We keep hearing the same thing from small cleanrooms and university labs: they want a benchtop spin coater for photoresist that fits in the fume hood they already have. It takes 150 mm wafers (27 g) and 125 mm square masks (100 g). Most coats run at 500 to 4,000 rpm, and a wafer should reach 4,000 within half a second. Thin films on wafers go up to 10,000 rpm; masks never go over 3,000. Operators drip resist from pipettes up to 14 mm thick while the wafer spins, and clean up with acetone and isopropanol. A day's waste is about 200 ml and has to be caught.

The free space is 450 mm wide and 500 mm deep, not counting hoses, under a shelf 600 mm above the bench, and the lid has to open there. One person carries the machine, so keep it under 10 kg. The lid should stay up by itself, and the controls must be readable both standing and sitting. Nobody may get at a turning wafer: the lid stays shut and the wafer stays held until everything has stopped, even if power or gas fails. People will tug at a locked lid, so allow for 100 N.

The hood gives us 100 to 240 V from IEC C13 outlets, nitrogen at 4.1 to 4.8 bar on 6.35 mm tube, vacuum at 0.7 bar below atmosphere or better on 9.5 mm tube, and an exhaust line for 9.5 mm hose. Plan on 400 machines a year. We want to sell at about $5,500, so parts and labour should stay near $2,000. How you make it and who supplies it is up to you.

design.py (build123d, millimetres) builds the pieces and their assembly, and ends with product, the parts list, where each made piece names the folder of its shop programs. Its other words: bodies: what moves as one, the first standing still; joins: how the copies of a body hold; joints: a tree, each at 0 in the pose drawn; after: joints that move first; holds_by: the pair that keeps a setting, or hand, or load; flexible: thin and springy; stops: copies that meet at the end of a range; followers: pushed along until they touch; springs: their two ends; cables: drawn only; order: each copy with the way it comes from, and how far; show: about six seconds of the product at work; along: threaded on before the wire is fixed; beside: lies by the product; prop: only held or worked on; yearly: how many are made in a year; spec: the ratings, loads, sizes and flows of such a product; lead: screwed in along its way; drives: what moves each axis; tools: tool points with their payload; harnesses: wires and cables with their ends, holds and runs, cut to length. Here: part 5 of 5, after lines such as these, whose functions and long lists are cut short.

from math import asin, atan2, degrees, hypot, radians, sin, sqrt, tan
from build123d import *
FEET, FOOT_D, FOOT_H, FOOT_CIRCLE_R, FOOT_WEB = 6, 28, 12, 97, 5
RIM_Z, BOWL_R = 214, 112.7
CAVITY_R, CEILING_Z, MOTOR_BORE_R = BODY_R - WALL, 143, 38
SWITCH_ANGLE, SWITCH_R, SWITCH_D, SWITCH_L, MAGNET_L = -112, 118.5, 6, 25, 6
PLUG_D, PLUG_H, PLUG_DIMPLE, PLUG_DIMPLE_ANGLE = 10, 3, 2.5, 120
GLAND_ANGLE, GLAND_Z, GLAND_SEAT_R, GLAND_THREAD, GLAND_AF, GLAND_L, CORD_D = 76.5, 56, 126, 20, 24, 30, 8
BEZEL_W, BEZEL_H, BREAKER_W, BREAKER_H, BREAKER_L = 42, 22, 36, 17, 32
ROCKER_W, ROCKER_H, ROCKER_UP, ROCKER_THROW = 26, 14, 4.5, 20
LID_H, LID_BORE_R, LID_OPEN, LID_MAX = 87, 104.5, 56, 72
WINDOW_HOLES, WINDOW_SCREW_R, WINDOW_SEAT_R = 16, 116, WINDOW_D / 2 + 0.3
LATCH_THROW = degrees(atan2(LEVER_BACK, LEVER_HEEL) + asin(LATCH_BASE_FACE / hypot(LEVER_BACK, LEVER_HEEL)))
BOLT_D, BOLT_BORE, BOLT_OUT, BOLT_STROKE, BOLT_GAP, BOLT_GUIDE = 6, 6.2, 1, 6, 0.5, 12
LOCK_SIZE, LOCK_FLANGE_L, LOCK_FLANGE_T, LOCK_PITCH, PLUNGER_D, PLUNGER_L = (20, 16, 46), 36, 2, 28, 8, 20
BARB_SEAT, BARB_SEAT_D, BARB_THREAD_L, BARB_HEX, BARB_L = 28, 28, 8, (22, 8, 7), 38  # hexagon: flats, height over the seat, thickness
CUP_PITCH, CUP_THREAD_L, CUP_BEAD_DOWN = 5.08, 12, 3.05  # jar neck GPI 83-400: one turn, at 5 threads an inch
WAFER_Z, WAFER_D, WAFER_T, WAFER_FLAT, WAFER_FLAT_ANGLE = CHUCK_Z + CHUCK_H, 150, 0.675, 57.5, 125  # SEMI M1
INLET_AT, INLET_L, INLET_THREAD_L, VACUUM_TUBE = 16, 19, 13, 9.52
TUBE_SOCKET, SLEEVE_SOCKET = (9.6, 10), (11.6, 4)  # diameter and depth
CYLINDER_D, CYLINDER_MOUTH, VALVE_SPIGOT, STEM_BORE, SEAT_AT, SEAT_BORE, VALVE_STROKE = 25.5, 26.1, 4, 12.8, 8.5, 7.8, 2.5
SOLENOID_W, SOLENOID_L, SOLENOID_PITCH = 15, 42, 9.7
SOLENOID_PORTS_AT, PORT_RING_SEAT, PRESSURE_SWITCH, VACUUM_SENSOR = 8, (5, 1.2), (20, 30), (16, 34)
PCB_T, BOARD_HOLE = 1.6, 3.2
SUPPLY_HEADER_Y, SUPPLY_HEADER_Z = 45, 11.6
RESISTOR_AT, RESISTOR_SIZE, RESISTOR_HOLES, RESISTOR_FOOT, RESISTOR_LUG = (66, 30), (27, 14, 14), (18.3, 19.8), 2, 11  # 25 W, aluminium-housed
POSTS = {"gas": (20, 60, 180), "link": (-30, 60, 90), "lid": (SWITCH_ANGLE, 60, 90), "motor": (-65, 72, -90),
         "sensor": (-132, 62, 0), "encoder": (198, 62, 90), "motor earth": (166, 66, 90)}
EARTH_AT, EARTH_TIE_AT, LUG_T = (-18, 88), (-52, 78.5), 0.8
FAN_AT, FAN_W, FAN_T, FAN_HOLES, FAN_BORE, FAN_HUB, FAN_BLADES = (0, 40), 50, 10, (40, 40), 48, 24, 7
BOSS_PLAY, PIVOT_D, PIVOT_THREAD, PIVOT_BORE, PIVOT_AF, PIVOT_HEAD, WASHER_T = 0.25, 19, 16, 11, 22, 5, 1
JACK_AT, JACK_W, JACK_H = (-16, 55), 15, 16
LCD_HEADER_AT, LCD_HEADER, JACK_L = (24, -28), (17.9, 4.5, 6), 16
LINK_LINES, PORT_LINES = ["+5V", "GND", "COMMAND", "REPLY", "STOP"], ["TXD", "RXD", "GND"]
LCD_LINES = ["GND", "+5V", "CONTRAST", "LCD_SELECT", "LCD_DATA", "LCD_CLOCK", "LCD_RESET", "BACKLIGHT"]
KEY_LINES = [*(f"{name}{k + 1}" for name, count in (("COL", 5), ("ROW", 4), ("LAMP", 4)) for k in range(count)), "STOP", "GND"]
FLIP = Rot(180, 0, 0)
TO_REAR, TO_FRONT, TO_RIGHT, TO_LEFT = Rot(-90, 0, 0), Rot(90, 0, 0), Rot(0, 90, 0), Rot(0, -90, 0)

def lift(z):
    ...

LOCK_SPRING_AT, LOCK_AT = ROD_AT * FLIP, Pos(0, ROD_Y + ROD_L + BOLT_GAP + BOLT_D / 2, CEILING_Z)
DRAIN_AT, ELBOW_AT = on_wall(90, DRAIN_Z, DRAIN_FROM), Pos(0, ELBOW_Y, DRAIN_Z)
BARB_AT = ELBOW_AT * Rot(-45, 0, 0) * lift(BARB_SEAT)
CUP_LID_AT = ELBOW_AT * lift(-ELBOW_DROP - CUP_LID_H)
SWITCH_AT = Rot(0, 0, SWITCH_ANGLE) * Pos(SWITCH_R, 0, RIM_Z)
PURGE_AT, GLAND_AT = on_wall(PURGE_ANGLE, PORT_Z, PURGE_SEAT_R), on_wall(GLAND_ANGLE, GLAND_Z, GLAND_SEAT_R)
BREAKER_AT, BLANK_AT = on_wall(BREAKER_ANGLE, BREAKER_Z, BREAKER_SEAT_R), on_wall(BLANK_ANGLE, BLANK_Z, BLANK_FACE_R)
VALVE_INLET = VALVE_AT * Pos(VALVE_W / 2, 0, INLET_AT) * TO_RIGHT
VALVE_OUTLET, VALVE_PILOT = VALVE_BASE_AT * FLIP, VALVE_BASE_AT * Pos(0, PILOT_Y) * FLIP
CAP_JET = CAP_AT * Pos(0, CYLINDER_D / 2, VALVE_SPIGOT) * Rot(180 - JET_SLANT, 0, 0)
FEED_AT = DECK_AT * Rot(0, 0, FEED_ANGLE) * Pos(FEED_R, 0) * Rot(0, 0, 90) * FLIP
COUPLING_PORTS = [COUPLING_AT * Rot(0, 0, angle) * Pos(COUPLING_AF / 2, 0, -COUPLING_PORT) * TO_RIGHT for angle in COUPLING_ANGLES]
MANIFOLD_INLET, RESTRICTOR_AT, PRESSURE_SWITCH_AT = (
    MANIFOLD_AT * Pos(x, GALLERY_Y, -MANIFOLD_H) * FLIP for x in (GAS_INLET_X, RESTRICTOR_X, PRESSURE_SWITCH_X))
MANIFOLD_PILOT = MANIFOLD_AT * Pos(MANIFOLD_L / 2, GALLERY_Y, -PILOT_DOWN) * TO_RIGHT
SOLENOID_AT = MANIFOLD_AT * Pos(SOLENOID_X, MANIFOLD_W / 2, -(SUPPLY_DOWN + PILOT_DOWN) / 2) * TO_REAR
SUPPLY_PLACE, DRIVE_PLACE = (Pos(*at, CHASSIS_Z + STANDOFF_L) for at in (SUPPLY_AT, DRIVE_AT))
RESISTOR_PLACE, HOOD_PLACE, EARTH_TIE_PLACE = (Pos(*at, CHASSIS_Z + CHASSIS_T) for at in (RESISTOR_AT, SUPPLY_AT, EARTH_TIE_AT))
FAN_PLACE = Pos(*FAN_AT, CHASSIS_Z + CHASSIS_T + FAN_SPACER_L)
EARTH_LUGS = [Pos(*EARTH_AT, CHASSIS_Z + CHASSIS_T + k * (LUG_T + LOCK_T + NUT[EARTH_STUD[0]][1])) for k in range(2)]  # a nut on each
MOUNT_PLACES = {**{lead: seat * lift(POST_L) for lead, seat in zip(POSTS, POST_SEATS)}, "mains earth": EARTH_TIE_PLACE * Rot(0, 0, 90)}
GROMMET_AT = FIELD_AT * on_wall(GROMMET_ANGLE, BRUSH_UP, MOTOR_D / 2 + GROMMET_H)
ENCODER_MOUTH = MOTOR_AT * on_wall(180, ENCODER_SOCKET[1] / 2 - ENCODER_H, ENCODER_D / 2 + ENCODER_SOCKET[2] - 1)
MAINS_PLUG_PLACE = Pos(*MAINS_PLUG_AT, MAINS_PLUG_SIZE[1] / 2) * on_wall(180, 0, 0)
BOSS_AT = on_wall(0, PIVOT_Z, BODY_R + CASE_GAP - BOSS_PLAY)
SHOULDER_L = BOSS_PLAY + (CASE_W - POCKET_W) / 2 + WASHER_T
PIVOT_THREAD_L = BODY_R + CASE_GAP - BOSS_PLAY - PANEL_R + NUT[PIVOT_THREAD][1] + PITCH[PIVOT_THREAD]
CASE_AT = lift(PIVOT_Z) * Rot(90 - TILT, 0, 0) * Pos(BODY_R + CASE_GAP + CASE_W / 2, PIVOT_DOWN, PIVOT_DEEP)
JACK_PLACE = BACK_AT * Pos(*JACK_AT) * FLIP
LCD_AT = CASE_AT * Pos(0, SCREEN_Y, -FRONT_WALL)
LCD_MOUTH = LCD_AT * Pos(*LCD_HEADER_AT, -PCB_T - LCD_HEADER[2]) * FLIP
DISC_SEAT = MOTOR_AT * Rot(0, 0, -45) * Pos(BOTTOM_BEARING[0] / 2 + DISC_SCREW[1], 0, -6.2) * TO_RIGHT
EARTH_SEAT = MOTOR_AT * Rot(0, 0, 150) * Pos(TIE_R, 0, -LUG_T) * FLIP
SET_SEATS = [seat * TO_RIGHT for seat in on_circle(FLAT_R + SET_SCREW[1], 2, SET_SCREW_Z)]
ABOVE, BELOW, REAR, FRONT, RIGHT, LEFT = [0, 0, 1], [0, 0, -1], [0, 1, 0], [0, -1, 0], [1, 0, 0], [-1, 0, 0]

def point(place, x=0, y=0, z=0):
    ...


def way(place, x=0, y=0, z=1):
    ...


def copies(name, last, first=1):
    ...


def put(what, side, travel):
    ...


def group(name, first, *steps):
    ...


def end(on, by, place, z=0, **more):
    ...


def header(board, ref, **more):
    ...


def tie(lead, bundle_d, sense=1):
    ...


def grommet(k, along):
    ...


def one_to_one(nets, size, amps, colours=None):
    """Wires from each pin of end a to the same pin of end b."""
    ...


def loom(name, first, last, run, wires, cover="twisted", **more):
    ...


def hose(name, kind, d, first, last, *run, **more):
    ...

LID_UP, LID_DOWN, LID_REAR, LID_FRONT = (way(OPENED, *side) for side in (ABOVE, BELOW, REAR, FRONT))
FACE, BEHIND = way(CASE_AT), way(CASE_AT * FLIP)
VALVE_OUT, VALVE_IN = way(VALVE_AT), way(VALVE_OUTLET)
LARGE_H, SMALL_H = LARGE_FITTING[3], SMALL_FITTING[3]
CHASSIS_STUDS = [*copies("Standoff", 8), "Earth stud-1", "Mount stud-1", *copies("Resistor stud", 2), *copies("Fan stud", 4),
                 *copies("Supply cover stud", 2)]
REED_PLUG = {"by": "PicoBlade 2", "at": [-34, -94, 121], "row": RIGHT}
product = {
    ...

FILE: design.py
    # Supplies: mains 95 to 240 V, 3.2 A at most, through cord, gland and the breaker (live core) to the covered power supply;
    #   its 48 V, 6.2 A to the drive board (fuse 6.3 A); the board's 5 V, 0.5 A to sensors and controller, and its 12 V, 0.1 A
    #   to the fan. Earth: stud, then motor and deck; through the chassis, the supply's cover and the board's 0 V.
    # Drive board: H-bridge to the motor, 4.6 A; chopper to the brake resistor, pulses of 7.6 A during a stop (slow fuse 3 A); low-side
    #   switches pulse the two coils of the pilot solenoid, 0.05 A, and of the lid lock, 0.13 A (fuse 0.5 A); inputs from encoder,
    #   vacuum sensor, purge pressure switch, and the lid switch with the lock's bolt contact in series.
    # Stop: the stop key, an opened lid switch or bolt contact, lost purge gas or lost mains clear a latch, which ends the drive at once
    #   and brakes at 10 A whatever the program does: from 12,000 rpm in 1 s with the wafer, 2 s with the mask. Only a new start sets it.
    #   Without mains the brake ends at about 1,500 rpm, and the spindle coasts for up to 7 s.
    # Lock and vacuum are let go only by a pulse, which the board bars until 1 s after standstill. Lost mains change neither, and the
    #   check valve keeps the valve's piston lifted when the gas fails. A lid that mains loss has left locked is freed by the latch's pin.
    # Cavity: closed, and swept by 0.4 l/min of the purge gas, which leaves through the pivot and the controller's case.
    # Heat: the fan carries it to the walls, 0.9 W/K. Coating at 4,000 rpm loses 12 W (13 K), 12,000 rpm without end 24 W (28 K), with
    #   the mask 32 W (37 K). The rated output, with 47 W, is drawn only in ramps of seconds; the board's thermistor ends a run at 70 C.
    # Leads to the base are long enough to lay it beside the drum, and the earths are the last to go taut.
    # The mains cord is drawn with 0.2 m outside the drum, and made with 2 m.
    # Processor board: 5 V, serial link and stop line through the pivot bolt; display, key board, computer port.
    "harnesses": [
        {"name": "Mains", "after": "Valve screw-1",
         "ends": {"plug": {**end("Mains plug-1", "mould", MAINS_PLUG_PLACE * FLIP), "drawn": "Mains plug-1"},
                  "strip": {"by": "strip", "at": point(GLAND_AT, z=-24), "along": way(GLAND_AT * FLIP)},
                  "line": end("Breaker body-1", "spade 6.3", BREAKER_AT * Pos(10, 0) * FLIP, BREAKER_L + 8),
                  "load": end("Breaker body-1", "spade 6.3", BREAKER_AT * Pos(-10, 0) * FLIP, BREAKER_L + 8),
                  "ac": end("Power supply-1", "JST VH 3", SUPPLY_PLACE * Pos(0, SUPPLY_HEADER_Y), SUPPLY_HEADER_Z, row=RIGHT,
                            fitted_in_place=True, after="Board screw-1"),
                  "pe": {"on": "Earth stud-1", "by": "ring M4", "at": point(EARTH_LUGS[0]), "out": LEFT, "row": ABOVE, "after": "Board screw-1"}},
         "holds": {"gland": {"by": "Gland seal-1", "at": point(GLAND_AT, z=20), "along": way(GLAND_AT * FLIP)},
                   "fork": {"at": point(GLAND_AT, z=-44), "along": way(GLAND_AT * FLIP)},
                   "grommet": grommet(1, BELOW), "tie": tie("mains earth", 2.4, -1)},
         "runs": [["plug", 195, [30, 215, 20], "gland", 44, "strip"], ["strip", 20, "fork"],
                  ["fork", 48, [15, 55, 50], "line"], ["fork", 75, [22, 42, 46], "load"],
                  {"via": ["fork", 180, [-15, 62, 60], [-45, 90, 62], [-72, 74, 76], [-64, 52, 82], "grommet", 17, "ac"], "cover": "sleeve"},
                  ["fork", 230, [-10, 62, 50], [-22, 92, 44], [-50, 80, 46], [-62, 68, 54], [-84, 68, 46], [-76, 80, 28], "tie", 25, "pe"]],
         "cables": [{"kind": "3x0.75 black mains cable", "d": CORD_D, "from": "plug", "to": "strip",
                     "cores": [["L", "1", "1", "brown", 3.2], ["N", "2", "2", "blue", 3.2], ["PE", "3", "3", "green-yellow", 0]]}],
         "wires": [["L", "strip.1", "line.1", "0.75 mm2 brown", 3.2], ["L_SWITCHED", "load.1", "ac.1", "0.75 mm2 brown", 3.2],
                   ["N", "strip.2", "ac.3", "0.75 mm2 blue", 3.2], ["PE", "strip.3", "pe.1", "0.75 mm2 green-yellow"]]},
        {"name": "Motor earth", "after": "Valve screw-1",
         "ends": {"stud": {"on": "Earth stud-1", "by": "ring M4", "at": point(EARTH_LUGS[1]), "out": RIGHT, "row": ABOVE, "after": "Earth nut-1"},
                  "motor": {"on": "Bottom end bell-1", "by": "ring M3", "at": point(EARTH_SEAT, z=-LUG_T),
                            "out": way(EARTH_SEAT, 1, 0, 0), "row": BELOW, "after": "Deck screw-1"}},
         "holds": {"tie": tie("motor earth", 2.4, -1)},
         "runs": [["stud", 260, [16, 94, 32], [-12, 102, 48], [-45, 88, 95], [-80, 50, 112], [-95, 18, 98], "tie", 37, "motor"]],
         "wires": [["PE", "stud.1", "motor.1", "0.75 mm2 green-yellow"]]},
        loom("DC link", end("Power supply-1", "JST VH 4", SUPPLY_PLACE * Pos(0, -SUPPLY_HEADER_Y), SUPPLY_HEADER_Z, row=RIGHT), header("Drive", "J1"),
             [17, "grommet", 72], [["VIN", "a.1", "b.1", "AWG18 red", 6.2], ["GND", "a.4", "b.2", "AWG18 black", 6.2]],
             holds={"grommet": grommet(2, ABOVE)}, after="Board screw-1"),
        {"name": "Brake resistor", "after": "Board screw-1",
         "ends": {"a": header("Drive", "J3"),
                  **{name: end("Brake resistor-1", "solder", RESISTOR_PLACE * lift(RESISTOR_SIZE[2] / 2) * side, RESISTOR_SIZE[0] / 2 + RESISTOR_LUG)
                     for name, side in (("left", TO_LEFT), ("right", TO_RIGHT))}},
         "holds": {"fork": {"at": [80, -12, 52], "along": REAR}},
         "runs": [{"via": ["a", 35, "fork"], "cover": "twisted"}, ["fork", 75, [40, 14, 36], "left"], ["fork", 60, "right"]],
         "wires": [["BRAKE_FEED", "a.1", "left.1", "AWG20 silicone red", 4.8], ["BRAKE", "a.2", "right.1", "AWG20 silicone white", 4.8]]},
        loom("Fan", end("Fan-1", "lead", FAN_PLACE * Pos(FAN_HUB / 2, -FAN_W / 2, FAN_T - 2) * TO_FRONT), header("Drive", "J10"), [34],
             one_to_one(["+12V", "GND"], "AWG26", 0.1, ["red", "black"]), after="Board screw-1"),
        loom("Motor", end("Motor field-1", "lead", GROMMET_AT), header("Drive", "J2"),
             [53, "tie", 295, [25, -92, 84], [-5, -96, 68], [-40, -92, 60], [-48, -88, 34], [-10, -98, 30], [28, -98, 38], [44, -90, 68],
              [42, -68, 76]],
             one_to_one(["MOTOR_A", "MOTOR_B"], "AWG18", 4.6, ["red", "black"]), "sleeve", holds={"tie": tie("motor", 5)}, after="Valve screw-1"),
        loom("Encoder", end("Encoder body-1", "JST ZH 4", ENCODER_MOUTH, row=way(ENCODER_MOUTH, 1, 0, 0)), header("Drive", "J5"),
             [48, "tie", 225, [-80, -38, 100], [-100, -22, 112], [-100, -5, 85], [-75, 5, 72], [-55, -18, 70], [-25, -30, 68]],
             one_to_one(["GND", "ENC_A", "+5V", "ENC_B"], "AWG26", 0.03, ["black", "yellow", "red", "blue"]),
             "grey sleeve", holds={"tie": {**tie("encoder", 3), "after": "Deck screw-1"}}, after="Encoder screw-1"),
        loom("Vacuum sensor", end("Vacuum sensor-1", "lead", COUPLING_PORTS[1], VACUUM_SENSOR[1]), header("Drive", "J6"),
             [90, [-2, -68, 68], [-24, -70, 90], "tie", 240, [-66, -42, 108], [-82, -55, 125], [-72, -78, 112], [-62, -80, 86], [-35, -55, 88],
              [-14, -40, 62]],
             one_to_one(["+5V", "SUCTION", "GND"], "AWG26", 0.01, ["red", "white", "black"]), "sleeve",
             holds={"tie": tie("sensor", 2.6)}, after="Valve screw-1"),
        loom("Lid switch", end("Lid switch-1", "lead", SWITCH_AT * FLIP, PLUG_H + SWITCH_L),
             {**REED_PLUG, "out": ABOVE, "mates": "Lid lock.switch", "fitted_in_place": True},
             [76, point(SWITCH_AT, -1, 0, CEILING_Z - RIM_Z), point(SWITCH_AT, -12, 0, CEILING_Z - RIM_Z - 8)],
             one_to_one(["+5V", "REED"], "AWG26", 0.01, ["white", "white"]), after="Mount screw-1"),
        {"name": "Lid lock", "after": "Mount screw-1",
         "ends": {"switch": {**REED_PLUG, "out": BELOW, "mates": "Lid switch.b"},
                  "lock": end("Lock body-1", "lead", LOCK_AT * lift(6 - LOCK_SIZE[2]) * TO_LEFT, LOCK_SIZE[0] / 2), "b": header("Drive", "J4")},
         "holds": {"fork": {"at": [-22, -80, 102], "along": way(SWITCH_AT, -1, 0, 0)}, "tie": tie("lid", 3.8, -1)},
         "runs": [["switch", 30, "fork"], ["lock", 31, "fork"],
                  {"via": ["fork", 25, "tie", 255, [-2, -42, 88], [28, -44, 88], [48, -58, 114], [72, -70, 108], [60, -58, 92], [25, -34, 68], "b"],
                   "cover": "sleeve"}],
         "wires": [["+5V", "switch.1", "b.1", "AWG26 white", 0.01], ["REED", "switch.2", "b.2", "AWG26 white", 0.01],
                   ["REED", "lock.1", "b.3", "AWG26 yellow", 0.01], ["BOLT", "lock.2", "b.4", "AWG26 yellow", 0.01],
                   ["COIL_FEED", "lock.3", "b.5", "AWG26 red", 0.13], ["LOCK_COIL", "lock.4", "b.6", "AWG26 black", 0.13],
                   ["UNLOCK_COIL", "lock.5", "b.7", "AWG26 green", 0.13]]},
        {"name": "Gas", "after": "Valve screw-1",
         "ends": {"solenoid": end("Pilot solenoid-1", "lead", SOLENOID_AT * Pos(0, SOLENOID_L - SOLENOID_PORTS_AT, SOLENOID_W / 2) * TO_REAR),
                  "switch": end("Pressure switch-1", "lead", PRESSURE_SWITCH_AT, PRESSURE_SWITCH[1]), "b": header("Drive", "J7")},
         "holds": {"fork": {"at": [42, 58, 98], "along": ABOVE}, "tie": tie("gas", 3, -1)},
         "runs": [["solenoid", 32, "fork"], ["switch", 30, "fork"],
                  {"via": ["fork", 55, "tie", 315, [64, -6, 96], [88, -10, 122], [100, 15, 118], [98, 12, 60], [90, -5, 48], [65, 2, 62], "b"],
                   "cover": "sleeve"}],
         "wires": [["COIL_FEED", "solenoid.1", "b.1", "AWG26 red", 0.05], ["VALVE_ON_COIL", "solenoid.2", "b.2", "AWG26 black", 0.05],
                   ["VALVE_OFF_COIL", "solenoid.3", "b.3", "AWG26 green", 0.05],
                   ["PRESSURE", "switch.1", "b.4", "AWG26 blue", 0.01], ["GND", "switch.2", "b.5", "AWG26 black", 0.01]]},

        loom("Controller link", header("Processor", "J1"), header("Drive", "J8", fitted_in_place=True),
             [160, point(BOSS_AT, z=SHOULDER_L + PIVOT_HEAD + 3), point(BOSS_AT, z=-PIVOT_THREAD_L - 3), "tie", 335,
              [38, -18, 82], [55, -45, 80], [75, -70, 80], [72, -75, 48], [95, -45, 42], [85, -25, 58]],
             one_to_one(LINK_LINES, "AWG26 flex", 0.2, ["red", "black", "yellow", "green", "white"]), "sleeve",
             holds={"tie": tie("link", 3, -1)}, after="Board screw-9"),
        loom("Display", end("Display-1", "JST PH 8", LCD_MOUTH, row=LEFT), header("Processor", "J3"), [55],
             one_to_one(LCD_LINES, "AWG28", 0.1), "bonded", after="Board screw-9"),
        loom("Keypad", header("Key", "J1"), header("Processor", "J2", after="Board screw-9"), [45],
             one_to_one(KEY_LINES, "AWG30", 0.04), "bonded", after="Pivot bolt-1"),
        loom("Computer port", end("Computer port-1", "lead", JACK_PLACE * Pos(0, JACK_H / 2, 4 - JACK_L) * TO_REAR), header("Processor", "J4"),
             [90, point(CASE_AT, 10, 38, -28), "tape", 70], one_to_one(PORT_LINES, "AWG26", 0.01, ["yellow", "green", "black"]),
             holds={"tape": {"by": "tape", "on": "Display-1", "at": point(LCD_AT, -16, -25, -PCB_T - 1), "along": way(LCD_AT, 0, -1, 0)}},
             after="Board screw-9"),
        hose("Chuck vacuum", "white PE hose 6.35x4", 6.35, end("Large fitting-1", "fitting", VALVE_OUTLET, LARGE_H),
             end("Large fitting-2", "fitting", COUPLING_PORTS[0], LARGE_H), 78, after="Valve screw-1"),
        hose("Gas feed", "blue PU hose 6.35x4", 6.35, end("Purge inlet-1", "fitting", PURGE_AT * FLIP, 20),
             end("Large fitting-3", "fitting", MANIFOLD_INLET, LARGE_H), 64, after="Valve screw-1"),
        hose("Seal purge", "blue PU hose 4x2.5", 4, end("Purge restrictor-1", "fitting", RESTRICTOR_AT, SMALL_H, after="Manifold screw-1"),
             end("Small fitting-2", "fitting", FEED_AT, SMALL_H), 146, [-30, 32, 78], after="Motor screw-1"),
        hose("Valve pilot", "yellow PU hose 4x2.5", 4, end("Small fitting-3", "fitting", MANIFOLD_PILOT, SMALL_H),
             end("Small fitting-1", "fitting", VALVE_PILOT, SMALL_H), 110, [86, 44, 132], [72, 32, 108], after="Valve screw-1"),
        hose("Vacuum supply", "white PE hose 9.5x6.4", 9.5, end("Valve body-1", "fitting", VALVE_INLET, INLET_L - TUBE_SOCKET[1]),
             {"by": "open", "at": [80, 274, 5], "out": FRONT}, 196),
        hose("Purge supply", "white PE hose 6.35x4", 6.35, end("Purge inlet-1", "fitting", PURGE_AT, 12),
             {"by": "open", "at": [-125, 185, 3.5], "out": RIGHT}, 175),
    ],
    "order": [
        {"put": ["Housing-1"]},
        put("Drain pipe-1", REAR, 20),
        put(copies("Deck insert", 4), ABOVE, 45),
        put("Port plug-1", way(BLANK_AT), 20),
        put("Purge inlet-1", REAR, 30),
        *[put(name, way(GLAND_AT), 25) for name in ("Cord gland-1", "Gland seal-1", "Gland nut-1")],
        put(["Breaker body-1", "Breaker rocker-1", "Breaker boot-1"], way(BREAKER_AT), 50),
        put("Lid switch-1", ABOVE, 35),
        put("Sensor plug-1", ABOVE, 10),
        put(["Lock body-1", "Lock bolt-1"], BELOW, 140),
        put(copies("Lock screw", 2), BELOW, 145),
        put(copies("Tie post", len(POSTS)), BELOW, 150),
        put(copies("Tie mount", len(POSTS)), BELOW, 100),
        put(copies("Mount screw", len(POSTS)), BELOW, 110),

        group("coupling", "Vacuum coupling-1", put("Bush O-ring-2", ABOVE, 15), put("Bush O-ring-1", ABOVE, 10), put("Vacuum bush-1", ABOVE, 20)),
        # The bare rotor runs on the shaft's centres: its commutator is skimmed true, and it is balanced in two planes to G2.5
        group("rotor", "Shaft-1", put("Motor armature-1", BELOW, 110)),
        group("top bell", "Top end bell-1", put(["Top bearing inner-1", "Top bearing outer-1"], BELOW, 25), put("Circlip-1", BELOW, 15)),
        group("deck", "Deck-1", put("Small fitting-2", BELOW, 10)),
        # The screws of motor, deck, encoder, coupling and adapter go in with thread locker
        group("motor", "@rotor",
              put("@top bell", ABOVE, 80),  # warmed to 80 C, so that it drops onto its seat
              put("Motor field-1", BELOW, 110),
              put(["Bottom bearing inner-1", "Bottom bearing outer-1"], BELOW, 45),
              put("Wave washer-1", BELOW, 40),
              put("Bottom end bell-1", BELOW, 50),
              put(copies("Tie screw", 2), BELOW, 110),
              put(["Encoder body-1", "Encoder disc-1"], BELOW, 30),
              put("Disc screw-1", way(DISC_SEAT), 15),
              put(copies("Encoder screw", 2), BELOW, 35),
              put("@coupling", BELOW, 35),
              put(copies("Coupling screw", 2), BELOW, 40),
              put("@deck", ABOVE, 75),
              put(copies("Motor screw", 4), ABOVE, 70)),
        put("@motor", ABOVE, 170),
        put(copies("Deck screw", 4), ABOVE, 70),
        # The earth's ring slides in between the coupling's legs; washer, screw and driver pass the hole in its flange
        put("Earth screw washer-1", BELOW, 90),
        put("Earth screw-1", BELOW, 90),
        group("hub", "Stationary seal-1", put("Hub O-ring-1", BELOW, 10)),
        put("@hub", ABOVE, 55),
        put(copies("Hub washer", 4), ABOVE, 50),
        put(copies("Hub screw", 4), ABOVE, 60),
        group("adapter", "Shaft adapter-1", put(copies("Drive pin", 2), ABOVE, 10), put("Shaft O-ring-1", BELOW, 25),
              put("Chuck base O-ring-1", ABOVE, 20)),
        put("@adapter", ABOVE, 35),
        *[{"put": [name], "path": [way(seat, z=25), [0, 0, 45]]} for name, seat in zip(copies("Set screw", 2), SET_SEATS)],
        group("slinger", "Rotating seal-1", put("Labyrinth O-ring-1", BELOW, 20)),
        put("@slinger", ABOVE, 50),
        put("Chuck-1", ABOVE, 30),
        put("Chuck face O-ring-1", ABOVE, 10),

        {"put": ["Large fitting-2"], "path": [way(COUPLING_PORTS[0], z=12), [0, 0, -70]]},
        {"put": ["Vacuum sensor-1"], "path": [way(COUPLING_PORTS[1], z=12), [0, 0, -70]]},
        group("gas", "Manifold-1",
              put("Check valve-1", RIGHT, 30),  # these three with locking thread sealant
              put("Gallery plug-1", RIGHT, 10),
              put("Cavity restrictor-1", LEFT, 10),
              put(["Large fitting-3", "Purge restrictor-1", "Pressure switch-1"], BELOW, 10),
              put("Small fitting-3", RIGHT, 10),
              put(copies("Solenoid O-ring", 2), REAR, 5),
              put("Pilot solenoid-1", REAR, 10),
              put(copies("Solenoid screw", 2), REAR, 25)),
        {"put": ["@gas"], "path": [[0, 0, -20], [-30, 0, 0], [0, 0, -120]]},  # round the breaker
        put(copies("Manifold screw", 2), BELOW, 150),
        # The piston's rings go in with silicone grease
        group("piston", "Valve piston-1", put("Stem O-ring-1", VALVE_IN, 25), put("Seat O-ring-1", VALVE_IN, 10),
              put("Cylinder O-ring-1", VALVE_OUT, 10)),
        group("valve", "Valve base-1",
              put("Pilot insert-1", VALVE_IN, 10),
              put(["Large fitting-1", "Small fitting-1"], VALVE_IN, 10),
              put(["Outlet O-ring-1", "Pilot O-ring-1"], VALVE_OUT, 10),
              put("Valve body-1", VALVE_OUT, 10),
              put(["Cylinder O-ring-2", "Pilot O-ring-2"], VALVE_OUT, 10),
              put("@piston", VALVE_OUT, 30),
              put("Valve spring-1", VALVE_OUT, 10),
              put("Valve cap-1", VALVE_OUT, 30),
              *[put(name, way(VALVE_INLET), 25) for name in ("Vacuum sleeve-1", "Vacuum gripper-1", "Vacuum nut-1")]),
        put("@valve", VALVE_OUT, 25),
        put(copies("Valve screw", 4), VALVE_OUT, 80),

        put("Pivot boss-1", RIGHT, 10),
        put([*copies("Tilt stop pin", 2), "Pivot O-ring-1"], RIGHT, 15),
        group("keypad", "Key board-1", put("Keypad spacer-1", FACE, 10), put("Display pane-1", FACE, 10), put("Keypad overlay-1", FACE, 10)),
        group("case", "Controller case-1", put("@keypad", FACE, 15), put("Display-1", BEHIND, 50), put(copies("Display screw", 4), BEHIND, 45)),
        put("@case", RIGHT, 20),
        {"put": ["Pivot washer-1"], "path": [[10, 0, 0], way(CASE_AT, z=-32)]},
        {"put": ["Pivot bolt-1"], "path": [[45, 0, 0], way(CASE_AT, z=-32)]},
        {"put": ["Pivot nut-1"], "path": [[-14, 0, 0], [0, 0, -90]]},
        put(copies("Board spacer", 4), BEHIND, 40),
        put("Processor board-1", BEHIND, 30),
        put(copies("Board screw", 12, 9), BEHIND, 32),
        group("back", "Controller back-1", put("Computer port-1", BEHIND, 20)),
        put("@back", BEHIND, 20),
        put(copies("Back screw", 4), BEHIND, 15),

        put("Body hinge block-1", REAR, 80),
        put(copies("Hinge screw", 4), REAR, 45),
        put(copies("Hinge plug", 4), REAR, 10),
        group("lid", "Lid ring-1",
              put("Lid magnet-1", LID_DOWN, 20),
              put("Sensor plug-2", LID_DOWN, 15),
              put("Window O-ring-1", LID_UP, 10),
              put("Window-1", LID_UP, 10),
              put(copies("Window screw", WINDOW_HOLES), LID_UP, 15),
              put(["Window label-1", "Dispense bush-1"], LID_UP, 10),
              put("Lid handle-1", LID_FRONT, 10),
              put(copies("Handle screw", 2), LID_FRONT, 45),
              put(copies("Handle plug", 2), LID_FRONT, 25),
              put("Lid hinge block-1", LID_REAR, 25),
              put(copies("Hinge screw", 8, 5), LID_REAR, 45),
              put(copies("Hinge plug", 8, 5), LID_REAR, 10),
              put("Stop bar-1", LID_REAR, 10),
              put(copies("Stop bar screw", 2), LID_REAR, 25)),
        put("@lid", ABOVE, 60),
        put(["Cartridge case-1", "Cartridge shaft-1"], LEFT, 60),
        put(["Cartridge case-2", "Cartridge shaft-2"], RIGHT, 60),
        put("Handle plug-3", LEFT, 10),
        put("Handle plug-4", RIGHT, 10),
        put("Rod O-ring-1", FRONT, 10),  # with silicone grease
        put("Latch base-1", FRONT, 10),
        put(copies("Latch screw", 2), FRONT, 30),
        put(["Latch spring-1", "Lock spring-1"], FRONT, 15),
        put("Lock rod-1", FRONT, 45),
        put("Latch lever-1", FRONT, 20),
        put("Latch pin-1", LEFT, 55),

        # For wiring and service the drum lies on its left side, and the base lies flat before its mouth
        group("base", "Chassis-1",
              put(copies("Clinch nut", FEET), ABOVE, 5),
              put(CHASSIS_STUDS, BELOW, 30),
              put(["Brake resistor-1", *copies("Fan spacer", 4), f"Tie mount-{len(MOUNT_PLACES)}"], ABOVE, 25),
              put("Fan-1", ABOVE, 20),
              put("Fan guard-1", ABOVE, 15),
              put([*copies("Resistor nut", 2), *copies("Fan nut", 4), "Mount nut-1"], ABOVE, 20),  # with thread locker
              put("Bottom cover-1", BELOW, 10),
              put(copies("Foot", FEET), BELOW, 10),
              put(copies("Foot screw", FEET), BELOW, 30),
              put(["Power supply-1", "Drive board-1"], ABOVE, 15),
              put(copies("Board screw", 8), ABOVE, 35),
              *[put(f"Earth {name}-{k}", ABOVE, 35) for k in (1, 2) for name in ("washer", "nut")],  # each pair on its ring
              put("Supply cover-1", ABOVE, 45),  # both plugs are passed through its holes and plugged in first
              *[put(copies(f"Supply cover {name}", 2), ABOVE, 45) for name in ("washer", "nut")],
              put(copies("Supply grommet", 2), ABOVE, 10)),
        put("Cover gasket-1", BELOW, 15),
        put("@base", BELOW, 50),
        put(copies("Cover screw", 6), BELOW, 30),

        put("Drain O-ring-1", REAR, 20),
        group("drain", "Drain elbow-1", put("Cup lid-1", BELOW, 15), put("Exhaust barb-1", way(BARB_AT), 15),
              {**put("Drain cup-1", BELOW, 20), "lead": CUP_PITCH, "at": point(CUP_LID_AT)}),
        put("@drain", REAR, 30),
        put("Mains plug-1", LEFT, 10),
        put("Wafer-1", ABOVE, 10),
        put("Fragment adapter-1", LEFT, 10),
        put("Fragment O-ring-1", ABOVE, 5),
    ],
    "show": [
        {"move": {"breaker": ROCKER_THROW, "controller tilt": -20}, "seconds": 0.5},
        {"light": True, "seconds": 0.2},
        {"move": {"vacuum valve": VALVE_STROKE, "controller tilt": 0, "latch": LATCH_THROW}, "seconds": 0.5},
        {"move": {"lid": -LID_OPEN}, "seconds": 1},
        {"move": {"latch": 0}, "seconds": 0.3},
        {"move": {"lid lock": BOLT_STROKE}, "seconds": 0.2},
        {"move": {"spindle": 2160}, "seconds": 2.5},
        {"move": {"lid lock": 0}, "seconds": 0.2},
        {"move": {"latch": LATCH_THROW}, "seconds": 0.3},
        {"move": {"lid": 0}, "seconds": 1},
        {"move": {"latch": 0, "vacuum valve": 0}, "seconds": 0.4},
    ],
    "spec": {
        "size": [381, None, None], "grams": 8800,
        "volts": 230, "watts": 300, "rpm": 12000, "wafer": 150, "bar": 4.8, "mbar": 65, "range_c": [15, 35],
        "vacuum": ["Chuck-1", "Shaft adapter-1", "Shaft-1", "Vacuum bush-1", "Vacuum coupling-1", "Valve base-1", "Valve body-1",
                   "Valve piston-1"],
        "wetted": ["Housing-1", "Lid ring-1", "Window-1", "Stationary seal-1", "Rotating seal-1", "Chuck-1", "Drain pipe-1",
                   "Drain elbow-1", "Cup lid-1", "Drain cup-1", "Exhaust barb-1", "Dispense bush-1", "Fragment adapter-1",
                   *copies("Sensor plug", 2), *(f"{place} O-ring-1" for place in ("Chuck face", "Fragment", "Hub", "Window", "Drain"))],
        "meets": ["photoresist", "acetone", "isopropanol", "water", "N2"],
        # The chuck is a spin chuck, much smaller than its wafer so that no resist reaches it
        "mates": [["Chuck-1", "wafer chuck 150", [0, 0, WAFER_Z], ABOVE], ["Wafer-1", "wafer 150"],
                  ["Drain elbow-1", "3/8 NPT"], ["Valve body-1", "compression 9.52"],
                  ["Purge inlet-1", "push-in 6.35"], ["Drain pipe-1", "pipe 48.3"]],
        "flows": [
            {"of": "vacuum", "bar": -0.9, "in": [0, 0, WAFER_Z - 2], "out": point(VALVE_INLET, z=5), "bore": 3,
             "open": {"vacuum valve": VALVE_STROKE}, "shut": {"vacuum valve": 0}},
            {"of": "solvent", "bar": 0, "in": point(DRAIN_AT), "out": point(CUP_LID_AT), "bore": 30},
            {"of": "air", "bar": 0, "in": point(DRAIN_AT), "out": point(BARB_AT, z=BARB_L - 2), "bore": 6},
            {"of": "nitrogen", "bar": 4.8, "in": point(PURGE_AT, z=-4), "out": point(RESTRICTOR_AT, z=-5), "bore": 2.5},
            {"of": "nitrogen", "bar": 4.8, "in": point(MANIFOLD_PILOT, z=-10), "out": point(CAP_JET, z=-2), "bore": 1.2},
        ],
        "work": [{"drive": "latch", "by": "finger", "out": "latch", "travel": 9}],
        "loads": [{"in": "Valve cap-1", "bar": 4.8}, {"in": "Manifold-1", "bar": 4.8}],
    },
}
